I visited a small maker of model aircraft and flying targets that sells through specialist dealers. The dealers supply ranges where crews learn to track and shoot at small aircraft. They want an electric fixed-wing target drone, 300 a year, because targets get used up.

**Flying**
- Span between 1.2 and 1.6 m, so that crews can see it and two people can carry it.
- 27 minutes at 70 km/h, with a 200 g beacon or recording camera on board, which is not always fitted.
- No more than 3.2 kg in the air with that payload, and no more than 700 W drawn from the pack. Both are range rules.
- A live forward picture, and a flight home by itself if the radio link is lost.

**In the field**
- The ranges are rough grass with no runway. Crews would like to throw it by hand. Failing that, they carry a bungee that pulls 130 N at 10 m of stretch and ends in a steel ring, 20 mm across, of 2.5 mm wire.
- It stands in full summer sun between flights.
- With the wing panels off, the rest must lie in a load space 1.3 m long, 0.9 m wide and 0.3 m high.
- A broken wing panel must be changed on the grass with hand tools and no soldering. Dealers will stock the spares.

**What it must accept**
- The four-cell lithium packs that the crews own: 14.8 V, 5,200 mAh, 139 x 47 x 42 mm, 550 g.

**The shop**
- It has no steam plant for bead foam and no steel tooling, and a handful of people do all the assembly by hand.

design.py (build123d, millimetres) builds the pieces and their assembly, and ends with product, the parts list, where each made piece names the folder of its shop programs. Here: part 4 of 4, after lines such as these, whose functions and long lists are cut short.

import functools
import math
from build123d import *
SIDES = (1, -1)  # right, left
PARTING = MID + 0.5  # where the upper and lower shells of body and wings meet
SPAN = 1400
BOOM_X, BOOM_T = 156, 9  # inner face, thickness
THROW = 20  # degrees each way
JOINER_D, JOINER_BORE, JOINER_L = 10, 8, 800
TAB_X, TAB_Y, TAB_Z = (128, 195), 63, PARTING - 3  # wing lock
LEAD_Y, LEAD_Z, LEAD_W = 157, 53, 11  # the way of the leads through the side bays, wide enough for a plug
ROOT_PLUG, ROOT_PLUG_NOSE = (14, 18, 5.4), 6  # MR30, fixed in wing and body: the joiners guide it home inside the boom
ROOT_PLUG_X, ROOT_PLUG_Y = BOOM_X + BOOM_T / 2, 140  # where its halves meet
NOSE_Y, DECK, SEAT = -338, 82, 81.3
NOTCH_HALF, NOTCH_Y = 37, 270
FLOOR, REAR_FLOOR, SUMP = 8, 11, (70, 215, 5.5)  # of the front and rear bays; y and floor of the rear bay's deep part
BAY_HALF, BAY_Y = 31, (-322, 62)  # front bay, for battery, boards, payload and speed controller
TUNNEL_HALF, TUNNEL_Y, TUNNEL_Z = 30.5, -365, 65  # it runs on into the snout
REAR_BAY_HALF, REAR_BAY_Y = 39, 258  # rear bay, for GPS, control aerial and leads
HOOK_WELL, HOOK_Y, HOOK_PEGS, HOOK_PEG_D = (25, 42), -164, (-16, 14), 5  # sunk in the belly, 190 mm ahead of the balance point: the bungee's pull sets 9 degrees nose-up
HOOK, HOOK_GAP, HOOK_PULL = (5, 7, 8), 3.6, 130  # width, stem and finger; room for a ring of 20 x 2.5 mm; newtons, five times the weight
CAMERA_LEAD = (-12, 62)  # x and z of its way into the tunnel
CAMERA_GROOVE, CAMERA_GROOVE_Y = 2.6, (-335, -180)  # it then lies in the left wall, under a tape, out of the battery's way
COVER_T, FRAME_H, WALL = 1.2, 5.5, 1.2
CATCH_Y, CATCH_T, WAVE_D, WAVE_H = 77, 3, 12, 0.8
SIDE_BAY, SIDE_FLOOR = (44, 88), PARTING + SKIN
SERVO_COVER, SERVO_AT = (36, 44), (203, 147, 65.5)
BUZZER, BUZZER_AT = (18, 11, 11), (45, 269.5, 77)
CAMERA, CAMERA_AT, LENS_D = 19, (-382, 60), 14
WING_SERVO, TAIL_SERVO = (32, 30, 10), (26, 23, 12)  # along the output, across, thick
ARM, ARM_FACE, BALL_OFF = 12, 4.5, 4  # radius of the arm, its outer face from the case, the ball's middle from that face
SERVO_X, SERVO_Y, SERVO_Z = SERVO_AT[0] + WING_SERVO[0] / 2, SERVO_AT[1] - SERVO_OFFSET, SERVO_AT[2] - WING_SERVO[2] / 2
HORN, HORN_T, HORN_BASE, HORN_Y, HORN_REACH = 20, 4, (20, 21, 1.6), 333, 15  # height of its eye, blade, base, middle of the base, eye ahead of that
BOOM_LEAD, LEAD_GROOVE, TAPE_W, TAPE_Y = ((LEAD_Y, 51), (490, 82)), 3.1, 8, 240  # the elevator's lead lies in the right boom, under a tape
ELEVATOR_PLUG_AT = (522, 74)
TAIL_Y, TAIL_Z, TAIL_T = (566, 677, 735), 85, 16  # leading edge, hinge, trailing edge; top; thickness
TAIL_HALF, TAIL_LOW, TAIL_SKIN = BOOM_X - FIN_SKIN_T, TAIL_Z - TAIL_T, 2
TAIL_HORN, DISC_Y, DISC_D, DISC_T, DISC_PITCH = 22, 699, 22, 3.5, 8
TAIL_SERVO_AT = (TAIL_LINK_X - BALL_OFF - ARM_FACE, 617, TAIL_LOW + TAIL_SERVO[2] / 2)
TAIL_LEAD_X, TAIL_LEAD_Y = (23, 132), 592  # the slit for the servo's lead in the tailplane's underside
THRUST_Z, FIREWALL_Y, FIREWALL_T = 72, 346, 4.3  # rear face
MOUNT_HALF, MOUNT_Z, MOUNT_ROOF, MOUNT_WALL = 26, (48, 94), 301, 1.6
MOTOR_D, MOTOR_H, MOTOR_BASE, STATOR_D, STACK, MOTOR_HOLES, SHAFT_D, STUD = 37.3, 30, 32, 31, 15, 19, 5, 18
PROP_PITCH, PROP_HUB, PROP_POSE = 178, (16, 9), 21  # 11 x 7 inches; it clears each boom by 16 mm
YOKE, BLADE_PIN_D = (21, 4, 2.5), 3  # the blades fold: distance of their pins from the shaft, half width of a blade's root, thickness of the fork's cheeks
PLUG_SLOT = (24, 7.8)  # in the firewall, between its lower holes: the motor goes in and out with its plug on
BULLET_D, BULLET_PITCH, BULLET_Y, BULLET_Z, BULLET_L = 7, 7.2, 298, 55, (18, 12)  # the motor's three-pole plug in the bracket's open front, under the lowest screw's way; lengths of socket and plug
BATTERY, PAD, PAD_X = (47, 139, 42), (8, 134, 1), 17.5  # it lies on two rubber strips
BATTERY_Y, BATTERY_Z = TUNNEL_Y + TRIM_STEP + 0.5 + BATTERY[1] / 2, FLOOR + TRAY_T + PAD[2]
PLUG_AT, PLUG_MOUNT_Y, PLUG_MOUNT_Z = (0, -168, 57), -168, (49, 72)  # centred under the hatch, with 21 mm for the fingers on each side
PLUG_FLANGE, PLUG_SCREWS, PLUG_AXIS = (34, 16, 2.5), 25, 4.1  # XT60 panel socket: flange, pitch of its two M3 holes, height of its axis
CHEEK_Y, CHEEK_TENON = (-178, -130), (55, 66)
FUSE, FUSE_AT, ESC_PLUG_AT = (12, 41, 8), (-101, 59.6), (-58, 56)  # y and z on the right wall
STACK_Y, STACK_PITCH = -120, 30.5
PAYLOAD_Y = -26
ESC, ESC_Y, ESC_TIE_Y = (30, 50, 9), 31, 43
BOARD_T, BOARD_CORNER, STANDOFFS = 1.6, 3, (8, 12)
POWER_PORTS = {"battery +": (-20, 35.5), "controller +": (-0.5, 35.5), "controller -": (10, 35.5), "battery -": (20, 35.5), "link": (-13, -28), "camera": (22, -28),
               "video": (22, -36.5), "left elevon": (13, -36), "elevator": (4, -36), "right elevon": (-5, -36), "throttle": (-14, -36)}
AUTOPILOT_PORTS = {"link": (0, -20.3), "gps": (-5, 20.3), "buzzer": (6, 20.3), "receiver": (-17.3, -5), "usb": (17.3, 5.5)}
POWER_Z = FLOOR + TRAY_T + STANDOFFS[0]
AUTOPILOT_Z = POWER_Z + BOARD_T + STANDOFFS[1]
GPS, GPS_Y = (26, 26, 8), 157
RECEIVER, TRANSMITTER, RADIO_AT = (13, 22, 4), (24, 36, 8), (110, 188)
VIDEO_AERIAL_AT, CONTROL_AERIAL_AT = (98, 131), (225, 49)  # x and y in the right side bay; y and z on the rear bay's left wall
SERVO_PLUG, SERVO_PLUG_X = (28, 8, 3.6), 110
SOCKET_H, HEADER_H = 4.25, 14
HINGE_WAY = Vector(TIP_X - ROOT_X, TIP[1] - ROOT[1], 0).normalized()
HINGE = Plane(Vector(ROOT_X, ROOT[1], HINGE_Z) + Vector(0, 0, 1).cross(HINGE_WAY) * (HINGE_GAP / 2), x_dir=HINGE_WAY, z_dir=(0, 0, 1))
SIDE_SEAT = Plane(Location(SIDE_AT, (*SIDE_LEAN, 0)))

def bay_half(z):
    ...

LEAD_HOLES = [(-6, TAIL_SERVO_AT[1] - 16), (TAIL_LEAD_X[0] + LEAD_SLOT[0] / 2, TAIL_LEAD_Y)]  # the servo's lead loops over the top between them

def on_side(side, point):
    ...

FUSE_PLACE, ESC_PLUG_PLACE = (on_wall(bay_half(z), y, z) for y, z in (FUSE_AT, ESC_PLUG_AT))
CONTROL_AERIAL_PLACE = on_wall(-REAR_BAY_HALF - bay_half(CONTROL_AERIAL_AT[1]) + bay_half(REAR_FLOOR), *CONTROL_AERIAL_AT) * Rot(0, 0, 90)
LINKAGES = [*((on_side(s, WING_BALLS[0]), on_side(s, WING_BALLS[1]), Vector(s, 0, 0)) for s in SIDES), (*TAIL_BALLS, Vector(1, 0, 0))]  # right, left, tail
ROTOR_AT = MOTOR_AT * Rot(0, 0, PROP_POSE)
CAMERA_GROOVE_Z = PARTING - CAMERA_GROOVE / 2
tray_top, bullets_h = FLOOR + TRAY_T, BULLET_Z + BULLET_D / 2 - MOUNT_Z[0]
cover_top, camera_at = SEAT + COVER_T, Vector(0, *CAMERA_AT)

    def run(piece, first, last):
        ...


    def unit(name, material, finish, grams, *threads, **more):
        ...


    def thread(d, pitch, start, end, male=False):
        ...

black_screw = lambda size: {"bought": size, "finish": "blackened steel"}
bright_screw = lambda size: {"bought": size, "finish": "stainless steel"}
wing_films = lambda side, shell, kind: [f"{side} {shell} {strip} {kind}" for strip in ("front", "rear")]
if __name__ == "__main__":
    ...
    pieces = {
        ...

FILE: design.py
        "Buzzer": unit("lost-model buzzer 5 V 0.2 W", "abs", "black plastic", 3),
        "Lower standoff": unit(f"hexagon standoff M3 x {STANDOFFS[0]}, female-female, aluminium", "aluminium", "black anodised", 0.4, thread(3, 0.5, (0, 0, 0), (0, 0, STANDOFFS[0]))),
        "Upper standoff": unit(f"hexagon standoff M3 x {STANDOFFS[1]}, male-female, aluminium", "aluminium", "black anodised", 0.8,
                               thread(3, 0.5, (0, 0, STANDOFFS[1]), (0, 0, STANDOFFS[1] - 7)), thread(3, 0.5, (0, 0, 0), (0, 0, -6), True)),
        **{name: black_screw("TAPPING 2.2x6.5") for name in ("Cradle screw", "Hatch screw", "Rear cover screw", "Side cover screw", "Servo cover screw", "Horn screw")},
        "Fin screw": black_screw("TAPPING 2.9x9.5"), "Fin washer": unit("large washer ISO7093 M3.5, 11 x 0.8", "mild steel", "blackened steel", 0.53),
        "Tray screw": bright_screw("TAPPING 2.9x16"), "Disc screw": bright_screw("TAPPING 2.9x9.5"), "Small disc screw": bright_screw("TAPPING 2.2x6.5"),
        # The machine screws of camera, guard, ball links, boards, socket and motor go in with thread locker.
        "Camera screw": black_screw("ISO7045 M2x12"), "Guard screw": black_screw("ISO7045 M2x8"),
        "Arm ball screw": bright_screw("ISO4762 M2x8"), "Horn ball screw": black_screw("ISO4762 M2x12"), "Horn ball nut": black_screw("ISO4032 M2"),
        "Link nut": bright_screw("ISO4032 M2"),
        "Stack foot screw": bright_screw("ISO7045 M3x5"), "Stack top screw": bright_screw("ISO7045 M3x5"),
        "Socket screw": bright_screw("ISO7045 M3x10"), "Socket washer": bright_screw("ISO7089 M3"), "Socket nut": bright_screw("ISO4032 M3"),
        "Motor screw": black_screw("ISO4762 M3x8"), "Motor washer": black_screw("ISO7089 M3"),
        "Lock screw": {"bought": "ISO7045 M4x10", "material": "pa6", "finish": "white plastic", "grams": 0.3}, "Lock insert": {"bought": "INSERT M4x8"},
        "Catch screw": bright_screw("ISO7380 M3x10"), "Catch nut": bright_screw("ISO10511 M3"),
        "Wave washer": unit("single-wave spring washer 3.2 x 12 x 0.25, free height 1.05, 15 N at 0.8", "stainless spring steel 301", "blackened steel", 0.2),
        # Seen from behind the propeller turns clockwise, so its drag tightens the left-hand nut.
        "Propeller washer": black_screw("ISO7089 M5"),
        "Propeller nut": unit("nylon-insert lock nut, left-hand M5 x 0.8", "steel", "blackened steel", 1.4, thread(5, 0.8, (0, 0, 0), (0, 0, 6.2))),
    }

    def put(copies, way=None, travel=40, **more):
        return {"put": [copies] if isinstance(copies, str) else copies, **({"from": list(way), "travel": travel} if way else {}), **more}

    ABOVE, BELOW, AHEAD, BEHIND = (0, 0, 1), (0, 0, -1), (0, -1, 0), (0, 1, 0)
    bodies = {"frame": ["Lower body-1"], "propeller": ["Motor bell-1", "Propeller yoke-1", *run("Blade pin", 1, 2), "Propeller washer-1", "Propeller nut-1"],
              "blade 1": ["Propeller blade-1"], "blade 2": ["Propeller blade-2"], "catch": ["Hatch catch-1"]}
    joints = [{"name": "propeller", "type": "hinge", "on": "frame", "moves": "propeller", "at": [0, FIREWALL_Y + MOTOR_H / 2, THRUST_Z], "axis": [0, -1, 0]},
              {"name": "catch", "type": "hinge", "on": "frame", "moves": "catch", "at": [0, CATCH_Y, cover_top], "axis": [0, 0, 1], "range": [0, 180],
               "holds_by": ["Hatch catch-1", "Rear cover-1"]}]  # the wave washer presses it on the cover's nubs, and the cover's pin ends its turn
    # A blade rubs lightly in its fork. The spin throws it out, and the wind lays it back when the motor is braked.
    joints += [{"name": f"blade {n}", "type": "hinge", "on": "propeller", "moves": f"blade {n}", "at": list((ROTOR_AT * Pos(s * YOKE[0], 0, MOTOR_H + PROP_HUB[1] / 2)).position),
                "axis": list(Plane(ROTOR_AT).y_dir * s), "range": [0, 90], "holds_by": [f"Propeller blade-{n}", "Propeller yoke-1"]} for n, s in enumerate(SIDES, 1)]
    # The motor's 750 rpm/V give 0.0127 N m/A: 0.39 N m at 31 A and 0.51 at 40 A; with controller, leads and pack the circuit has 0.09 ohm.
    # Standing, the propeller takes 36 A at 10,200 rpm from a full pack of 16.8 V, and pushes with 23 N; at 14.8 V it takes 29 A.
    # With leads and glue it flies at 2.6 kg and stalls at 10.3 m/s (2.8 kg and 10.7 with its payload), too fast for a throw. A bungee stretched 10 m to 130 N launches it
    # at 17 m/s; the autopilot starts the motor when the pull ends and the line has dropped.
    drives = [{"joint": "propeller", "by": ["Motor base-1", "Motor bell-1"], "rated": 0.39, "peak": 0.51, "speed": 61200}]
    joins, loops = [], []
    glue = lambda base, *copies: joins.extend([copy, base, "glue"] for copy in copies)

    # Each control surface: servo arm, pushrod with two ball links, horn, film hinge. Rated is a third of the servo's stall torque, times the lever ratio.
    surfaces = [("right elevon", "Wing servo-1", "Wing servo arm-1", "Elevon film-1", 0.61, 385), ("left elevon", "Wing servo-2", "Wing servo arm-2", "Elevon film-2", 0.61, 385),
                ("elevator", "Tail servo-1", "Tail servo arm-1", "Elevator film-1", 0.25, 420)]
    linkage_steps = []
    for n, ((name, case, arm, hinge_film, stall, speed), (a, b, out)) in enumerate(zip(surfaces, LINKAGES), 1):
        s, tail = round(out.X), n == 3
        rod = ["Elevator pushrod-1"] if tail else [f"Elevon pushrod-{n}", f"Pushrod sheath-{n}"]
        moving = ["Elevator-1", *run("Elevator facing", 1, 2), "Elevator horn-1", "Horn disc-1", "Disc screw-1", "Small disc screw-1"] if tail else [
            f"{name.capitalize()}-1", f"Elevon rod-{n}", f"Elevon horn-{n}", f"{name.split()[0].capitalize()} backing plate-1", *run("Horn screw", 2 * n - 1, 2 * n)]
        bodies |= {name: [*moving, f"Horn ball-{n}", f"Horn ball screw-{n}", f"Horn ball nut-{n}"], f"{name} servo": [arm, f"Arm ball-{n}", f"Arm ball screw-{n}"],
                   f"{name} pushrod": [*rod, f"Arm link-{n}", f"Horn link-{n}", f"Link nut-{n}", *["Link nut-4"] * tail]}
        hinge_at = Vector(0, TAIL_Y[1], TAIL_Z) if tail else on_side(s, HINGE.from_local_coords((290, 0, 0)))
        axis = Vector(1, 0, 0) if tail else Vector(HINGE_WAY.X, s * HINGE_WAY.Y, 0)  # positive lifts the trailing edge
        ratio = (TAIL_HORN if tail else HORN * HINGE_WAY.X) / ARM
        joints += [{"name": name, "type": "hinge", "on": "frame", "moves": name, "at": list(hinge_at), "axis": list(axis), "range": [-THROW, THROW], "flexes": hinge_film},
                   {"name": f"{name} servo", "type": "hinge", "on": "frame", "moves": f"{name} servo", "at": list(TAIL_SERVO_AT if tail else (s * SERVO_X, SERVO_Y, SERVO_Z)), "axis": [1, 0, 0]},
                   {"name": f"{name} link", "type": "ball", "on": f"{name} servo", "moves": f"{name} pushrod", "at": list(a), "axis": [1, 0, 0]}]
        loops.append({"between": [f"{name} pushrod", name], "type": "ball", "at": list(b), "axis": [1, 0, 0]})
        drives.append({"joint": name, "by": [case, arm], "rated": round(stall * ratio / 3, 2), "peak": round(stall * ratio, 2), "speed": round(speed / ratio)})
        run_way = (b - a).normalized()
        linkage_steps.append([
            {"group": f"{name} pushrod", "steps": [put(rod[0]), put("Link nut-4", run_way, 12) if tail else put(rod[1], run_way, 160), put(f"Link nut-{n}", -run_way, 12),
                                                   put([f"Arm link-{n}", f"Arm ball-{n}"], -run_way, 12), put([f"Horn link-{n}", f"Horn ball-{n}"], run_way, 12)]},
            {"put": [f"@{name} pushrod"], "path": [list(out * 3), [0, 0, -30 if tail else 30]]},
            put([f"Arm ball screw-{n}", f"Horn ball screw-{n}"], out, 14), put(f"Horn ball nut-{n}", -out, 6)])

    wing_steps, boom_steps = [], []

    for n, s in enumerate(SIDES, 1):
        side, out, inward = ("Right", "Left")[n - 1], (s, 0, 0), (-s, 0, 0)
        top, bottom, elevon, boom, backing = (f"{side} {piece}-1" for piece in ("upper wing", "lower wing", "elevon", "boom", "backing plate"))
        outer_strips, inner_strips = run("Boom strip", 4 * n - 3, 4 * n - 2), run("Boom strip", 4 * n - 1, 4 * n)
        pair = lambda piece: run(piece, 2 * n - 1, 2 * n)
        upper_rods, lower_rods = [f"Long rod-{n}", f"Medium rod-{2 * n - 1}", f"Short rod-{n}", f"Servo strut-{n}"], [f"Medium rod-{2 * n}"]
        top_facings, top_liners, bottom_facings, bottom_liners = ([f"{name}-1" for name in wing_films(side, shell, kind)] for shell in ("upper", "lower") for kind in ("facing", "liner"))
        outer_doubler, inner_doubler = pair("Boom doubler")
        inlaid = [*pair("Sleeve"), f"Root tab-{n}", f"Tip anchor-{n}"]
        glue(bottom, top, *lower_rods, *inlaid, *bottom_facings, *bottom_liners)
        glue(top, *upper_rods, *pair("Sleeve"), f"Servo box-{n}", f"Elevon film-{n}", f"Wing plug-{n}", *top_facings, *top_liners)
        glue(f"Elevon rod-{n}", backing)
        glue(elevon, f"Elevon rod-{n}", f"Elevon film-{n}", f"Elevon horn-{n}")
        glue(f"Servo box-{n}", f"Wing servo-{n}")
        glue(f"Elevon pushrod-{n}", f"Pushrod sheath-{n}")
        glue("Lower body-1", f"Keel rod-{n}", f"Joiner-{n}")
        glue("Upper body-1", f"Longeron-{n}", f"Lock block-{n}", f"Side frame-{n}", f"Joiner-{n}", f"Wing socket-{n}")
        glue(boom, *outer_strips, *inner_strips, outer_doubler, inner_doubler, *pair("Fin skin"))
        glue(outer_doubler, *outer_strips)
        glue(inner_doubler, *inner_strips)
        glue(f"Plug cheek-{n}", "Plug mount-1", "Lower body-1", "Upper body-1")
        glue("Elevator-1", f"Elevator facing-{n}")
        glue("Battery tray-1", f"Battery pad-{n}")
        glue(f"Tip plate-{n}", f"Inner tip skin-{n}", f"Outer tip skin-{n}")
        glue(f"Inner tip skin-{n}", top, bottom)
        glue("Tail skin-1", f"{side} tail bracket-1")
        glue("Battery hatch-1", f"Hatch stiffener-{n}")
        joins.append([f"Lock insert-{n}", f"Lock block-{n}", "press"])  # its knurl is melted in
        joins += [[f"Battery strap-{n}", copy, "tie"] for copy in ("Battery-1", "Battery tray-1")]  # closed by hook and loop
        lead_steps = [put("Boom tape-1", inward, 10), put(["Elevator plug-1", "Elevator socket-1"], inward, 10)] if s > 0 else []
        boom_steps.append([{"group": f"{side} boom", "steps": [put(boom), put(inner_doubler, inward, 10), put(outer_doubler, out, 10), put(inner_strips, inward, 10), put(outer_strips, out, 10),
                                                               *(put(skin, way, 10) for skin, way in zip(pair("Fin skin"), (out, inward))), *lead_steps]},
                           put(f"Wing socket-{n}", out, 20), put(f"@{side} boom", out, JOINER_L / 2 - BOOM_X + 10)])
        wing_steps += [
            put(pair("Fin washer"), out, 10), put(pair("Fin screw"), out, 20),
            {"group": f"{side} wing", "steps": [
                put(bottom), put(bottom_liners, ABOVE), put(bottom_facings, BELOW, 20), put(lower_rods, BELOW, 20), put(inlaid, ABOVE),
                {"group": f"{side} upper shell", "steps": [put(top), put(top_liners, BELOW), put(top_facings, ABOVE, 20)]},
                put(f"@{side} upper shell", ABOVE), put(upper_rods, ABOVE, 20), put(f"Servo box-{n}", ABOVE),
                # The root plug comes with a pigtail, whose socket goes ahead of it into the trough. The servo is plugged in above the wing, and the slack is laid in under it.
                put(f"Wing plug-{n}", inward, 20), put([f"Servo plug-{n}", f"Servo socket-{n}"], ABOVE), put([f"Wing servo-{n}", f"Wing servo arm-{n}"], ABOVE), put(f"Servo cover-{n}", ABOVE),
                put(run("Servo cover screw", 4 * n - 3, 4 * n), ABOVE, 15),
                {"group": f"{side} elevon", "steps": [put(elevon), put(f"Elevon rod-{n}", BELOW, 20), put(backing, BELOW, 20), put(f"Elevon horn-{n}", ABOVE, 20),
                                                      put(pair("Horn screw"), ABOVE, 30)]},
                put(f"@{side} elevon", BEHIND), {"put": [f"Elevon film-{n}"], "path": [[0, 0, 1], [0, -30, 24], [0, 0, 30]]},
                *linkage_steps[n - 1], {"group": f"{side} tip", "steps": [put(f"Tip plate-{n}"), put(f"Inner tip skin-{n}", inward, 10), put(f"Outer tip skin-{n}", out, 10)]},
                put(f"@{side} tip", out, 20)]},
            put(f"@{side} wing", out, JOINER_L / 2 - TAB_X[0] + 10), put(f"Lock screw-{n}", BELOW)]
    glue("Lower body-1", "Upper body-1", "Belly skid-1", "Battery tray-1", "Avionics tray-1", "Bulkhead-1", "Camera tape-1", "Nose housing-1", "Motor bracket-1")
    glue("Launch hook-1", "Battery tray-1", "Avionics tray-1", "Lower body-1")
    glue("Upper body-1", "Rear frame-1", "Nose housing-1", "Motor bracket-1")
    glue("Tailplane-1", "Tail spar-1", "Tail skin-1", "Elevator film-1")
    glue("Elevator-1", "Elevator film-1")
    # These, and the wing servos, stick on double-sided tape that peels off for a change
    glue("Upper body-1", "Receiver-1", "Video transmitter-1", "Video aerial-1", "Control aerial-1", "Buzzer-1", "Main fuse-1", "Controller plug-1")
    glue("Right boom-1", "Boom tape-1", "Elevator socket-1")
    glue("Tail skin-1", "Tail tape-1")
    glue("Tail servo tray-1", "Tail servo-1")
    glue("Rear cover-1", "GPS-1")
    joins += [["Controller tie-1", copy, "tie"] for copy in ("Speed controller-1", "Avionics tray-1")]
    joins += [["Plug tie-1", copy, "tie"] for copy in ("Motor socket-1", "Motor bracket-1")]
    joins.append(["Payload strap-1", "Avionics tray-1", "tie"])
    joins += [[pin, "Propeller yoke-1", "press"] for pin in run("Blade pin", 1, 2)]

    order = [
        put("Lower body-1"), put(run("Keel rod", 1, 2), BELOW, 10), put("Belly skid-1", BELOW, 10), put(run("Joiner", 1, 2), ABOVE),
        {"group": "upper body", "steps": [
            put("Upper body-1"), put(run("Lock block", 1, 2), BELOW, 15), put(run("Lock insert", 1, 2), BELOW, 15), put(run("Longeron", 1, 2), ABOVE, 20)]},
        put("@upper body", ABOVE),
        {"group": "battery tray", "steps": [put("Battery tray-1"), put(run("Battery pad", 1, 2), ABOVE, 10), put(run("Battery strap", 1, 2), in_place="threaded")]},
        put("@battery tray", path=[[0, 0, 3], [0, 36, 0], [0, 0, 80]]),
        # The heavy leads are soldered to the power board on the bench; inside the foam everything is plugged.
        {"group": "avionics", "steps": [
            put("Avionics tray-1"), put(run("Lower standoff", 1, 4), ABOVE, 10), put(run("Stack foot screw", 1, 4), BELOW, 10), put("Power board-1", ABOVE, 10),
            put(run("Upper standoff", 1, 4), ABOVE, 15), put("Autopilot-1", ABOVE, 10), put(run("Stack top screw", 1, 4), ABOVE, 10),
            put(["Speed controller-1", *run("Controller capacitor", 1, 2)], ABOVE, 20), put("Controller tie-1", in_place="threaded"), put("Payload strap-1", in_place="threaded")]},
        put("@avionics", path=[[0, 0, 5], [0, -42, 0], [0, 0, 80]]), put("Bulkhead-1", ABOVE, 80), put("Launch hook-1", BELOW, 15),
        {"group": "plug mount", "steps": [
            put("Plug mount-1"), put(["Battery plug-1", "Battery socket-1"], AHEAD, 25), put(run("Socket screw", 1, 2), AHEAD, 15), put(run("Socket washer", 1, 2), BEHIND, 10),
            put(run("Socket nut", 1, 2), BEHIND, 10), *(put(f"Plug cheek-{n}", (s, 0, 0), 10) for n, s in enumerate(SIDES, 1))]},
        put("@plug mount", ABOVE, 80),
        put(["Controller plug-1", "Controller socket-1", "Main fuse-1"], path=[[-10, 0, 0], [0, 0, 40]]),
        {"group": "drive", "steps": [
            put("Motor bracket-1"), put(run("Motor spacer", 1, 4), BEHIND, 30),
            put(["Motor plug-1", "Motor socket-1"], path=[[0, 20, 0], [0, 0, MOUNT_Z[0] + MOUNT_WALL + PLUG_SLOT[1] / 2 - BULLET_Z], [0, 75, 0]]),  # through the firewall's slot, ahead of the motor
            put(["Motor base-1", "Motor stator-1", "Motor bell-1"], BEHIND), put(run("Motor washer", 1, 4), AHEAD, 80),
            put(run("Motor screw", 1, 4), AHEAD, 80)]},
        put("@drive", BELOW, 100), put("Plug tie-1", in_place="threaded"),
        put(["Receiver-1", "Video transmitter-1", "Video aerial-1", "Control aerial-1", "Buzzer-1"], ABOVE, 80), put(["Tail plug-1", "Tail socket-1"], ABOVE, 80),
        put(["Rear frame-1"], ABOVE, 15), *(put(f"Side frame-{n}", on_side(s, SIDE_SEAT.z_dir), 15) for n, s in enumerate(SIDES, 1)),
        {"group": "nose", "steps": [
            put("Nose housing-1"),
            {"group": "camera", "steps": [put("Camera cradle-1"), put("Camera-1", BELOW), put("Lens guard-1", ABOVE, 15),
                                          *(put([f"Camera screw-{n}", f"Guard screw-{n}"], (s, 0, 0), 15) for n, s in enumerate(SIDES, 1))]},
            put("@camera", ABOVE, 45), put("Cradle screw-1", ABOVE, 15), put("Cradle screw-2", AHEAD, 15)]},
        put("@nose", AHEAD, 55), put("Camera tape-1", path=[[5, 0, 0], [0, 0, 50]]), *boom_steps[1],
        {"group": "tail", "steps": [
            put("Tailplane-1"), put("Tail spar-1", BELOW, 15), put("Tail skin-1", BELOW, 15), put(["Right tail bracket-1", "Left tail bracket-1"], BELOW, 15),
            put(["Tail servo-1", "Tail servo arm-1"], BELOW, 20), put("Tail tape-1", BELOW, 10), put("Tail servo tray-1", BELOW, 30),
            put(run("Tray post", 1, 2), ABOVE, 10), put(run("Tray screw", 1, 2), ABOVE, 20),
            {"group": "elevator", "steps": [put("Elevator-1"), put(run("Elevator facing", 1, 2), BELOW, 10), put("Elevator horn-1", BELOW, 15), put("Horn disc-1", ABOVE, 10),
                                            put(["Disc screw-1", "Small disc screw-1"], ABOVE, 15)]},
            put("@elevator", BEHIND), put("Elevator film-1", ABOVE, 10), *linkage_steps[2]]},
        put("@tail", (1, 0, 0), 20), *boom_steps[0], *wing_steps,
        *(step for n, s in enumerate(SIDES, 1) for step in (put(f"Side cover-{n}", on_side(s, SIDE_SEAT.z_dir), 20),
                                                            put(run("Side cover screw", 4 * n - 3, 4 * n), on_side(s, SIDE_SEAT.z_dir), 15))),
        put("Battery packer-1", path=[[0, 44, 0], [0, 0, 80]]), put("Battery-1", path=[[0, 35.5, 0], [0, 0, 80]]), put("Battery stop-1", ABOVE, 80),  # the straps lie open, and are closed over both
        {"group": "hatch", "steps": [put("Battery hatch-1"), put(run("Hatch stiffener", 1, 2), BELOW, 15), put(["Hatch inlet-1", "Hatch rib-1", "Hatch block-1"], BELOW, 15),
                                     put(run("Hatch screw", 1, 6), ABOVE, 15)]},
        {"put": ["@hatch"], "turn": {"at": [0, NOSE_Y - 1, SEAT - FRAME_H], "axis": [1, 0, 0], "angle": 3}, "path": [[0, 7, 0.4], [0, 0, 30]]},
        {"group": "rear cover", "steps": [put("Rear cover-1"), put("GPS-1", BELOW, 15), put("Hatch catch-1", ABOVE, 10), put("Wave washer-1", ABOVE, 10),
                                          put("Catch screw-1", ABOVE, 15), put("Catch nut-1", BELOW, 10)]},
        put("@rear cover", ABOVE, 20), put(run("Rear cover screw", 1, 6), ABOVE, 15),
        put(["Propeller yoke-1", *run("Propeller blade", 1, 2), *run("Blade pin", 1, 2)], BEHIND, 25), put("Propeller washer-1", BEHIND, 15), put("Propeller nut-1", BEHIND, 15),
    ]

    # Rails and what they feed:
    #   14.8 V (16.8 V full), 38 A at most: battery, XT60 plug (the hard power cut), 12 AWG pair, shunt on the power board. There it divides into four fused branches:
    #     60 A: 12 AWG pair, XT60 plug, 60 A speed controller, three 14 AWG phases, three-pole plug, motor (36 A). If this fuse opens the drone glides under control.
    #     4 A: the servos' converter, 5 V 5 A. Wing servos (1.2 A each, through the plugs in the roots and their own), tail servo (0.8 A, through plugs in the right side bay and
    #          on the boom) and camera (0.12 A) have a resettable fuse each.
    #     1 A: the logic converter, 5 V 2 A, and a diode; 0.4 A go over the link to the autopilot (its own 3.3 V for processor, gyro, barometer and log), GPS with
    #          compass, receiver and buzzer. USB feeds these alone.
    #     0.5 A: the video transmitter (0.2 A) on the port "video", which has four ways; the camera's has three, so neither plug fits the other's.
    #   The motor's direct current stays in the front bay, 130 mm and more from the compass; the phases pass under it side by side, and their currents cancel.
    #   Signals: each servo reads its own potentiometer, and the speed controller the motor's back voltage; their four pulses come from the autopilot over the link.
    #   Stop: the pilot's arming switch reaches the autopilot through the receiver, and the speed controller cuts and brakes the motor. A lost signal starts the flight home.
    RIGHT, LEFT = (1, 0, 0), (-1, 0, 0)

    def lead(d, colour, *points):
        """Points are (x, y, z), or (x, y, z, direction) where that is set."""
        spots = [Vector(p[:3]) for p in points]
        ways = [Vector(p[3]) if len(p) > 3 else (spots[k + 1] - spots[k]).normalized() + (spots[k] - spots[k - 1]).normalized() for k, p in enumerate(points)]
        return {"d": d, "finish": f"{colour} rubber", "through": [["frame", list(spot), list(way.normalized())] for spot, way in zip(spots, ways)]}

    def cores(colours, *points):
        """Wires of 0.9 mm side by side."""
        shifts = [0.62 * (k - (len(colours) - 1) / 2) for k in range(len(colours))]
        return [lead(0.9, colour, *[(p[0] + shift, p[1] + shift, p[2] + shift, *p[3:]) for p in points]) for colour, shift in zip(colours, shifts)]

    SERVO_CORES, TAIL_CORES = ("brown", "red", "orange"), ("red", "black", "red")

    def port(name, height, way=BELOW):
        x, y = POWER_PORTS[name]
        return -x, STACK_Y - y, POWER_Z + BOARD_T + height, way

    def pilot_port(name):
        x, y = AUTOPILOT_PORTS[name]
        return x, STACK_Y + y, AUTOPILOT_Z + BOARD_T + SOCKET_H, BELOW

    def forward(k, end):
        """The k-th signal lead: through the bulkhead, along the left wall, away from the power pair, and down into its socket."""
        z = 50 + 2.6 * k
        return [(-24, 92, z, AHEAD), (-22, BAY_Y[1], z - 2), (2.5 - BAY_HALF, 30, z, AHEAD), (2.5 - BAY_HALF, PAYLOAD_Y - 26, z, AHEAD), (end[0], end[1] + 7, z - 2), end]

    def inboard(side, k, across):
        """From a side bay through its inner wall, to the left of the rear bay."""
        way = (-side, 0, 0)
        return [(side * 88, LEAD_Y + across, LEAD_Z, way), (side * 40, LEAD_Y + across, LEAD_Z, way), (10 + across if side > 0 else -27 + across, 135, 50 + 2.6 * k)]

    def on_place(place, x, y, z):
        return tuple((place * Pos(x, y, z)).position)

    plug_z, esc_z, root_z, plug_half = SIDE_FLOOR + SERVO_PLUG[2] / 2, tray_top + 2.6, PARTING + ROOT_PLUG[2] / 2, SERVO_PLUG[0] / 2
    cables = []
    for s, pole, colour in ((1, "+", "red"), (-1, "-", "black")):
        pin_x, pin_z, pad = s * 3.6, PLUG_AT[2] + PLUG_AXIS, port(f"controller {pole}", 0, ABOVE)
        live, load = (on_place(ESC_PLUG_PLACE, s * 3.6, y, 4.1) for y in (-12, 12))
        fuse_in, fuse_out = (on_place(FUSE_PLACE, 0, y * FUSE[1] / 2, FUSE[2] / 2) for y in (-1, 1))
        cables += [lead(4, colour, (pin_x, BATTERY_Y + BATTERY[1] / 2, 40, BEHIND), (pin_x + 10, -200, 50), (pin_x, PLUG_AT[1] - 12, pin_z, BEHIND)),
                   lead(4, colour, (pin_x, PLUG_AT[1] + 12, pin_z, BEHIND), (s * 14, -146, 56), (s * 20, -153, 40), port(f"battery {pole}", 0)),
                   lead(4, colour, (*load, BEHIND), (BAY_HALF - 2, -20, load[2] - 4), (BAY_HALF - 2.5, 6 + 2.5 * s, 30 + 3 * s), (ESC[0] / 2, 14 + 3 * s, esc_z, LEFT))]
        if s > 0:
            cables += [lead(4, colour, pad, (3, -148, 42), (16, -136, 53), (*fuse_in, BEHIND)), lead(4, colour, (*fuse_out, BEHIND), (*live, BEHIND))]
        else:
            cables.append(lead(4, colour, pad, (-7, -147, 41), (12, -132, 47), (fuse_in[0], fuse_in[1] + 6, 50, BEHIND), (*live, BEHIND)))
    for k, (x, z) in zip((-1, 0, 1), ((-9.3, 62.7), (8.6, 60.8), (11.4, 63.4))):  # phases; the motor's own leads pass the lower holes of the firewall
        cables += [lead(3, "black", (k * 8.8, ESC_Y + ESC[1] / 2, tray_top + ESC[2] - 1.5, (0, 1, 0.6)), (k * 4, 72, 24), (k * 3.1, 110, 18, BEHIND), (k * 3.1, 205, 18, BEHIND),
                        (k * 3.1, 234, 40), (k * 5, REAR_BAY_Y, 56), (k * BULLET_PITCH, BULLET_Y - BULLET_L[0], BULLET_Z, BEHIND)),
                   lead(2.5, "black", (k * BULLET_PITCH, BULLET_Y + BULLET_L[1], BULLET_Z, BEHIND), (x * 1.2, 326, z - 5), (x, FIREWALL_Y - 4, z, BEHIND), (x, FIREWALL_Y + 4.7, z, BEHIND))]
    throttle = port("throttle", HEADER_H)
    cables += cores(("black", "white"), (-ESC[0] / 2, 14, esc_z, LEFT), (2.5 - BAY_HALF, 2, 30), (2.5 - BAY_HALF, PAYLOAD_Y - 26, 45, AHEAD), (throttle[0] - 4, throttle[1] + 12, 45), throttle)
    for s, name, k in ((1, "right elevon", 3), (-1, "left elevon", 1)):
        way, out, case, low = (-s, 0, 0), (s, 0, 0), SERVO_X - WING_SERVO[0], PARTING + SERVO_PLUG[2] / 2
        cables += [*cores(SERVO_CORES, (s * case, SERVO_Y + 2, SERVO_Z - 2.5, way), (s * (case - 4.5), SERVO_Y + 3, 55, BELOW), (s * case, SERVO_Y + 4, 52, out),  # 90 mm, in a loop
                          (s * 210, SERVO_Y + 4, 52.5, out), (s * 214, SERVO_Y, 52.5, AHEAD), (s * 210, SERVO_Y - 4, 52.5, way), (s * case, SERVO_Y - 4, 52.5, way),
                          (s * (case - 4), SERVO_Y - 2.5, 48.5, BELOW), (s * (SERVO_AT[0] - plug_half), SERVO_Y, low, out)),
                   *cores(SERVO_CORES, (s * (SERVO_AT[0] + plug_half), SERVO_Y, low, out), (s * 224, SERVO_Y + 1.5, 46.5), (s * 217, SERVO_Y + 4.5, 48.5, way),  # the pigtail, 60 mm
                          (s * 190, SERVO_Y + 4.5, 48.5, way), (s * 182, SERVO_Y + 2, 46), (s * (ROOT_PLUG_X + ROOT_PLUG[1] - 2), ROOT_PLUG_Y, root_z, way)),
                   *cores(SERVO_CORES, (s * (ROOT_PLUG_X - ROOT_PLUG[1]), ROOT_PLUG_Y, root_z, way), (s * 130, ROOT_PLUG_Y + 1, plug_z + 2), (s * 104, LEAD_Y - 10, LEAD_Z - 2),
                          *inboard(s, k, -3), *forward(k, port(name, HEADER_H)))]
    (up_x, up_y), (down_x, down_y) = LEAD_HOLES
    (_, root_end), (fin_y, fin_z), (plug_y, plug_height) = *BOOM_LEAD, ELEVATOR_PLUG_AT
    in_groove, on_boom, in_slot, rise = BOOM_X + LEAD_GROOVE / 2, BOOM_X - SERVO_PLUG[2] / 2, TAIL_LOW + TAIL_SKIN + 2, (fin_z - root_end) / (fin_y - LEAD_Y)
    in_wall = -bay_half(PARTING) - CAMERA_GROOVE / 2
    cables += [
        *cores(TAIL_CORES, (up_x - 2, up_y + 0.5, TAIL_LOW + TAIL_SERVO[2], ABOVE), (up_x - 1, up_y + 0.5, TAIL_Z + 1), (up_x + 8, up_y + 1, TAIL_Z + 7, RIGHT), (down_x - 8, down_y + 6, TAIL_Z + 6),
               (down_x - 2, down_y, TAIL_Z - 1, BELOW), (down_x + 5, down_y, in_slot, RIGHT), (TAIL_LEAD_X[1] - 9, TAIL_LEAD_Y, in_slot, RIGHT), (TAIL_LEAD_X[1] - 2, TAIL_LEAD_Y, TAIL_LOW - 1, BELOW),
               (TAIL_LEAD_X[1], TAIL_LEAD_Y - 20, TAIL_LOW - 5, AHEAD), (BOOM_X - 8, plug_y + 30, TAIL_LOW), (on_boom, plug_y + plug_half, plug_height, AHEAD)),
        *cores(TAIL_CORES, (on_boom, plug_y - plug_half, plug_height, AHEAD), (BOOM_X - 2, fin_y + 3, fin_z - 1), (in_groove, fin_y - 7, fin_z - 7 * rise, (0, -1, -rise)),
               (in_groove, LEAD_Y + 6, root_end + 6 * rise, (0, -1, -rise)), (BOOM_X - 4, LEAD_Y + 1, root_end, LEFT), (136, LEAD_Y, root_end + 1, LEFT), (128, LEAD_Y + 8, 58),
               (129, LEAD_Y + 3, plug_z + 3), (SERVO_PLUG_X + plug_half, LEAD_Y, plug_z, LEFT)),  # its loop lets the plug lift out of the bay
        *cores(TAIL_CORES, (SERVO_PLUG_X - plug_half, LEAD_Y, plug_z, LEFT), *inboard(1, 2, 0), *forward(2, port("elevator", HEADER_H))),
        lead(2, "grey", (5, CAMERA_AT[0] + CAMERA / 2, CAMERA_AT[1], BEHIND), (9, -364, 64), (3, -359, 72, LEFT), (-9, -357, 70), (CAMERA_LEAD[0], NOSE_Y - 6, CAMERA_LEAD[1], BEHIND),  # slack to lift the cradle
             (CAMERA_LEAD[0] - 7, NOSE_Y + 4, CAMERA_LEAD[1], LEFT), (1.5 - TUNNEL_HALF, NOSE_Y + 4, 54, BELOW), (1.2 - TUNNEL_HALF, NOSE_Y + 6, 45),
             (in_wall, BAY_Y[0] + 3, CAMERA_GROOVE_Z, BEHIND), (in_wall, CAMERA_GROOVE_Y[1] - 9, CAMERA_GROOVE_Z, BEHIND), (4 - BAY_HALF, CHEEK_Y[0] + 3, 38),
             (4 - BAY_HALF, -145, 32, BEHIND), (2.5 - BAY_HALF, -104, 34, BEHIND), port("camera", SOCKET_H)),
        *cores(("black", "red", "yellow"), (RADIO_AT[0] - 5, RADIO_AT[1] - TRANSMITTER[1] / 2, SIDE_FLOOR + 6, AHEAD), *inboard(1, 0, 3), *forward(0, port("video", SOCKET_H))),
        *cores(("black", "red", "white", "yellow"), (-RADIO_AT[0], RADIO_AT[1] - RECEIVER[1] / 2, SIDE_FLOOR + 2, AHEAD), *inboard(-1, 6, 0.5), *forward(6, pilot_port("receiver"))),
        lead(1.1, "black", (RADIO_AT[0] + 6, RADIO_AT[1] - TRANSMITTER[1] / 2, SIDE_FLOOR + 6, AHEAD), (122, 145, SIDE_FLOOR + 8), (VIDEO_AERIAL_AT[0] + 2.5, VIDEO_AERIAL_AT[1], SIDE_FLOOR + 6, LEFT)),
        lead(1.1, "black", (RECEIVER[0] / 2 - RADIO_AT[0], RADIO_AT[1], SIDE_FLOOR + 3, RIGHT), (-88, LEAD_Y + 4, LEAD_Z + 2, RIGHT), (-40, LEAD_Y + 4, LEAD_Z + 2, RIGHT), (-24, 190, 52),
             (*on_place(CONTROL_AERIAL_PLACE, 0, 0, 4), LEFT)),
        lead(2, "grey", (0, GPS_Y + GPS[1] / 2, SEAT - 6, BEHIND), (4, 196, 68), (-10, 190, 64, AHEAD), *forward(5, pilot_port("gps"))),  # with slack to lift the cover
        *cores(("black", "red"), (BUZZER_AT[0] - BUZZER[0] / 2, NOTCH_Y + 2, BUZZER_AT[2] + 4, LEFT), (20, NOTCH_Y + 3, 78), (11, NOTCH_Y - 4, 72), (9, REAR_BAY_Y - 8, 66), (6, 204, 60),
               *forward(4, pilot_port("buzzer"))),
        lead(1, "white", port("link", SOCKET_H, ABOVE), (12, STACK_Y + 26, 41), (4, STACK_Y, 44), pilot_port("link")),
    ]

    product = {
        "name": "Fixed-wing target drone",
        "yearly": 300,
        "pieces": pieces,
        "bodies": bodies,
        "joins": joins,
        "joints": joints,
        "loops": loops,
        "drives": drives,
        "tools": [{"on": "Avionics tray-1", "at": [0, PAYLOAD_Y, FLOOR + 20], "payload_kg": 0.2}],  # a beacon or recording camera, just ahead of the balance point
        "balances": True,
        "cables": cables,
        "order": order,
        "show": [{"move": {"blade 1": 90, "blade 2": 90}, "seconds": 1},  # spread, and folded again: the drone lies on its belly here, where turning spread blades would strike the ground
                 {"move": {"blade 1": 0, "blade 2": 0}, "seconds": 1},
                 {"move": {"propeller": 720, "elevator": THROW, "right elevon": THROW, "left elevon": THROW}, "seconds": 1.5, "steady": True},
                 {"move": {"propeller": 1800, "elevator": 0, "right elevon": -THROW, "left elevon": THROW}, "seconds": 1.2, "steady": True},
                 {"move": {"propeller": 2880, "right elevon": THROW, "left elevon": -THROW}, "seconds": 1.2, "steady": True},
                 {"move": {"propeller": 3960, "elevator": -THROW, "right elevon": -THROW, "left elevon": -THROW}, "seconds": 1.2, "steady": True},
                 {"move": {"propeller": 4680, "elevator": 0, "right elevon": 0, "left elevon": 0}, "seconds": 1, "steady": True}],
        "spec": {"size": [SPAN, None, None], "grams": 2600, "volts": 14.8, "watts": 700, "run_hours": 0.45,  # the mass is an estimate with leads and glue, without payload; 130 W at 70 km/h
                 "loads": [{"on": "Launch hook-1", "newtons": HOOK_PULL, "way": [0, -0.97, -0.22], "at": [0, HOOK_Y, FLOOR - WALL - HOOK_GAP / 2]}]},
    }
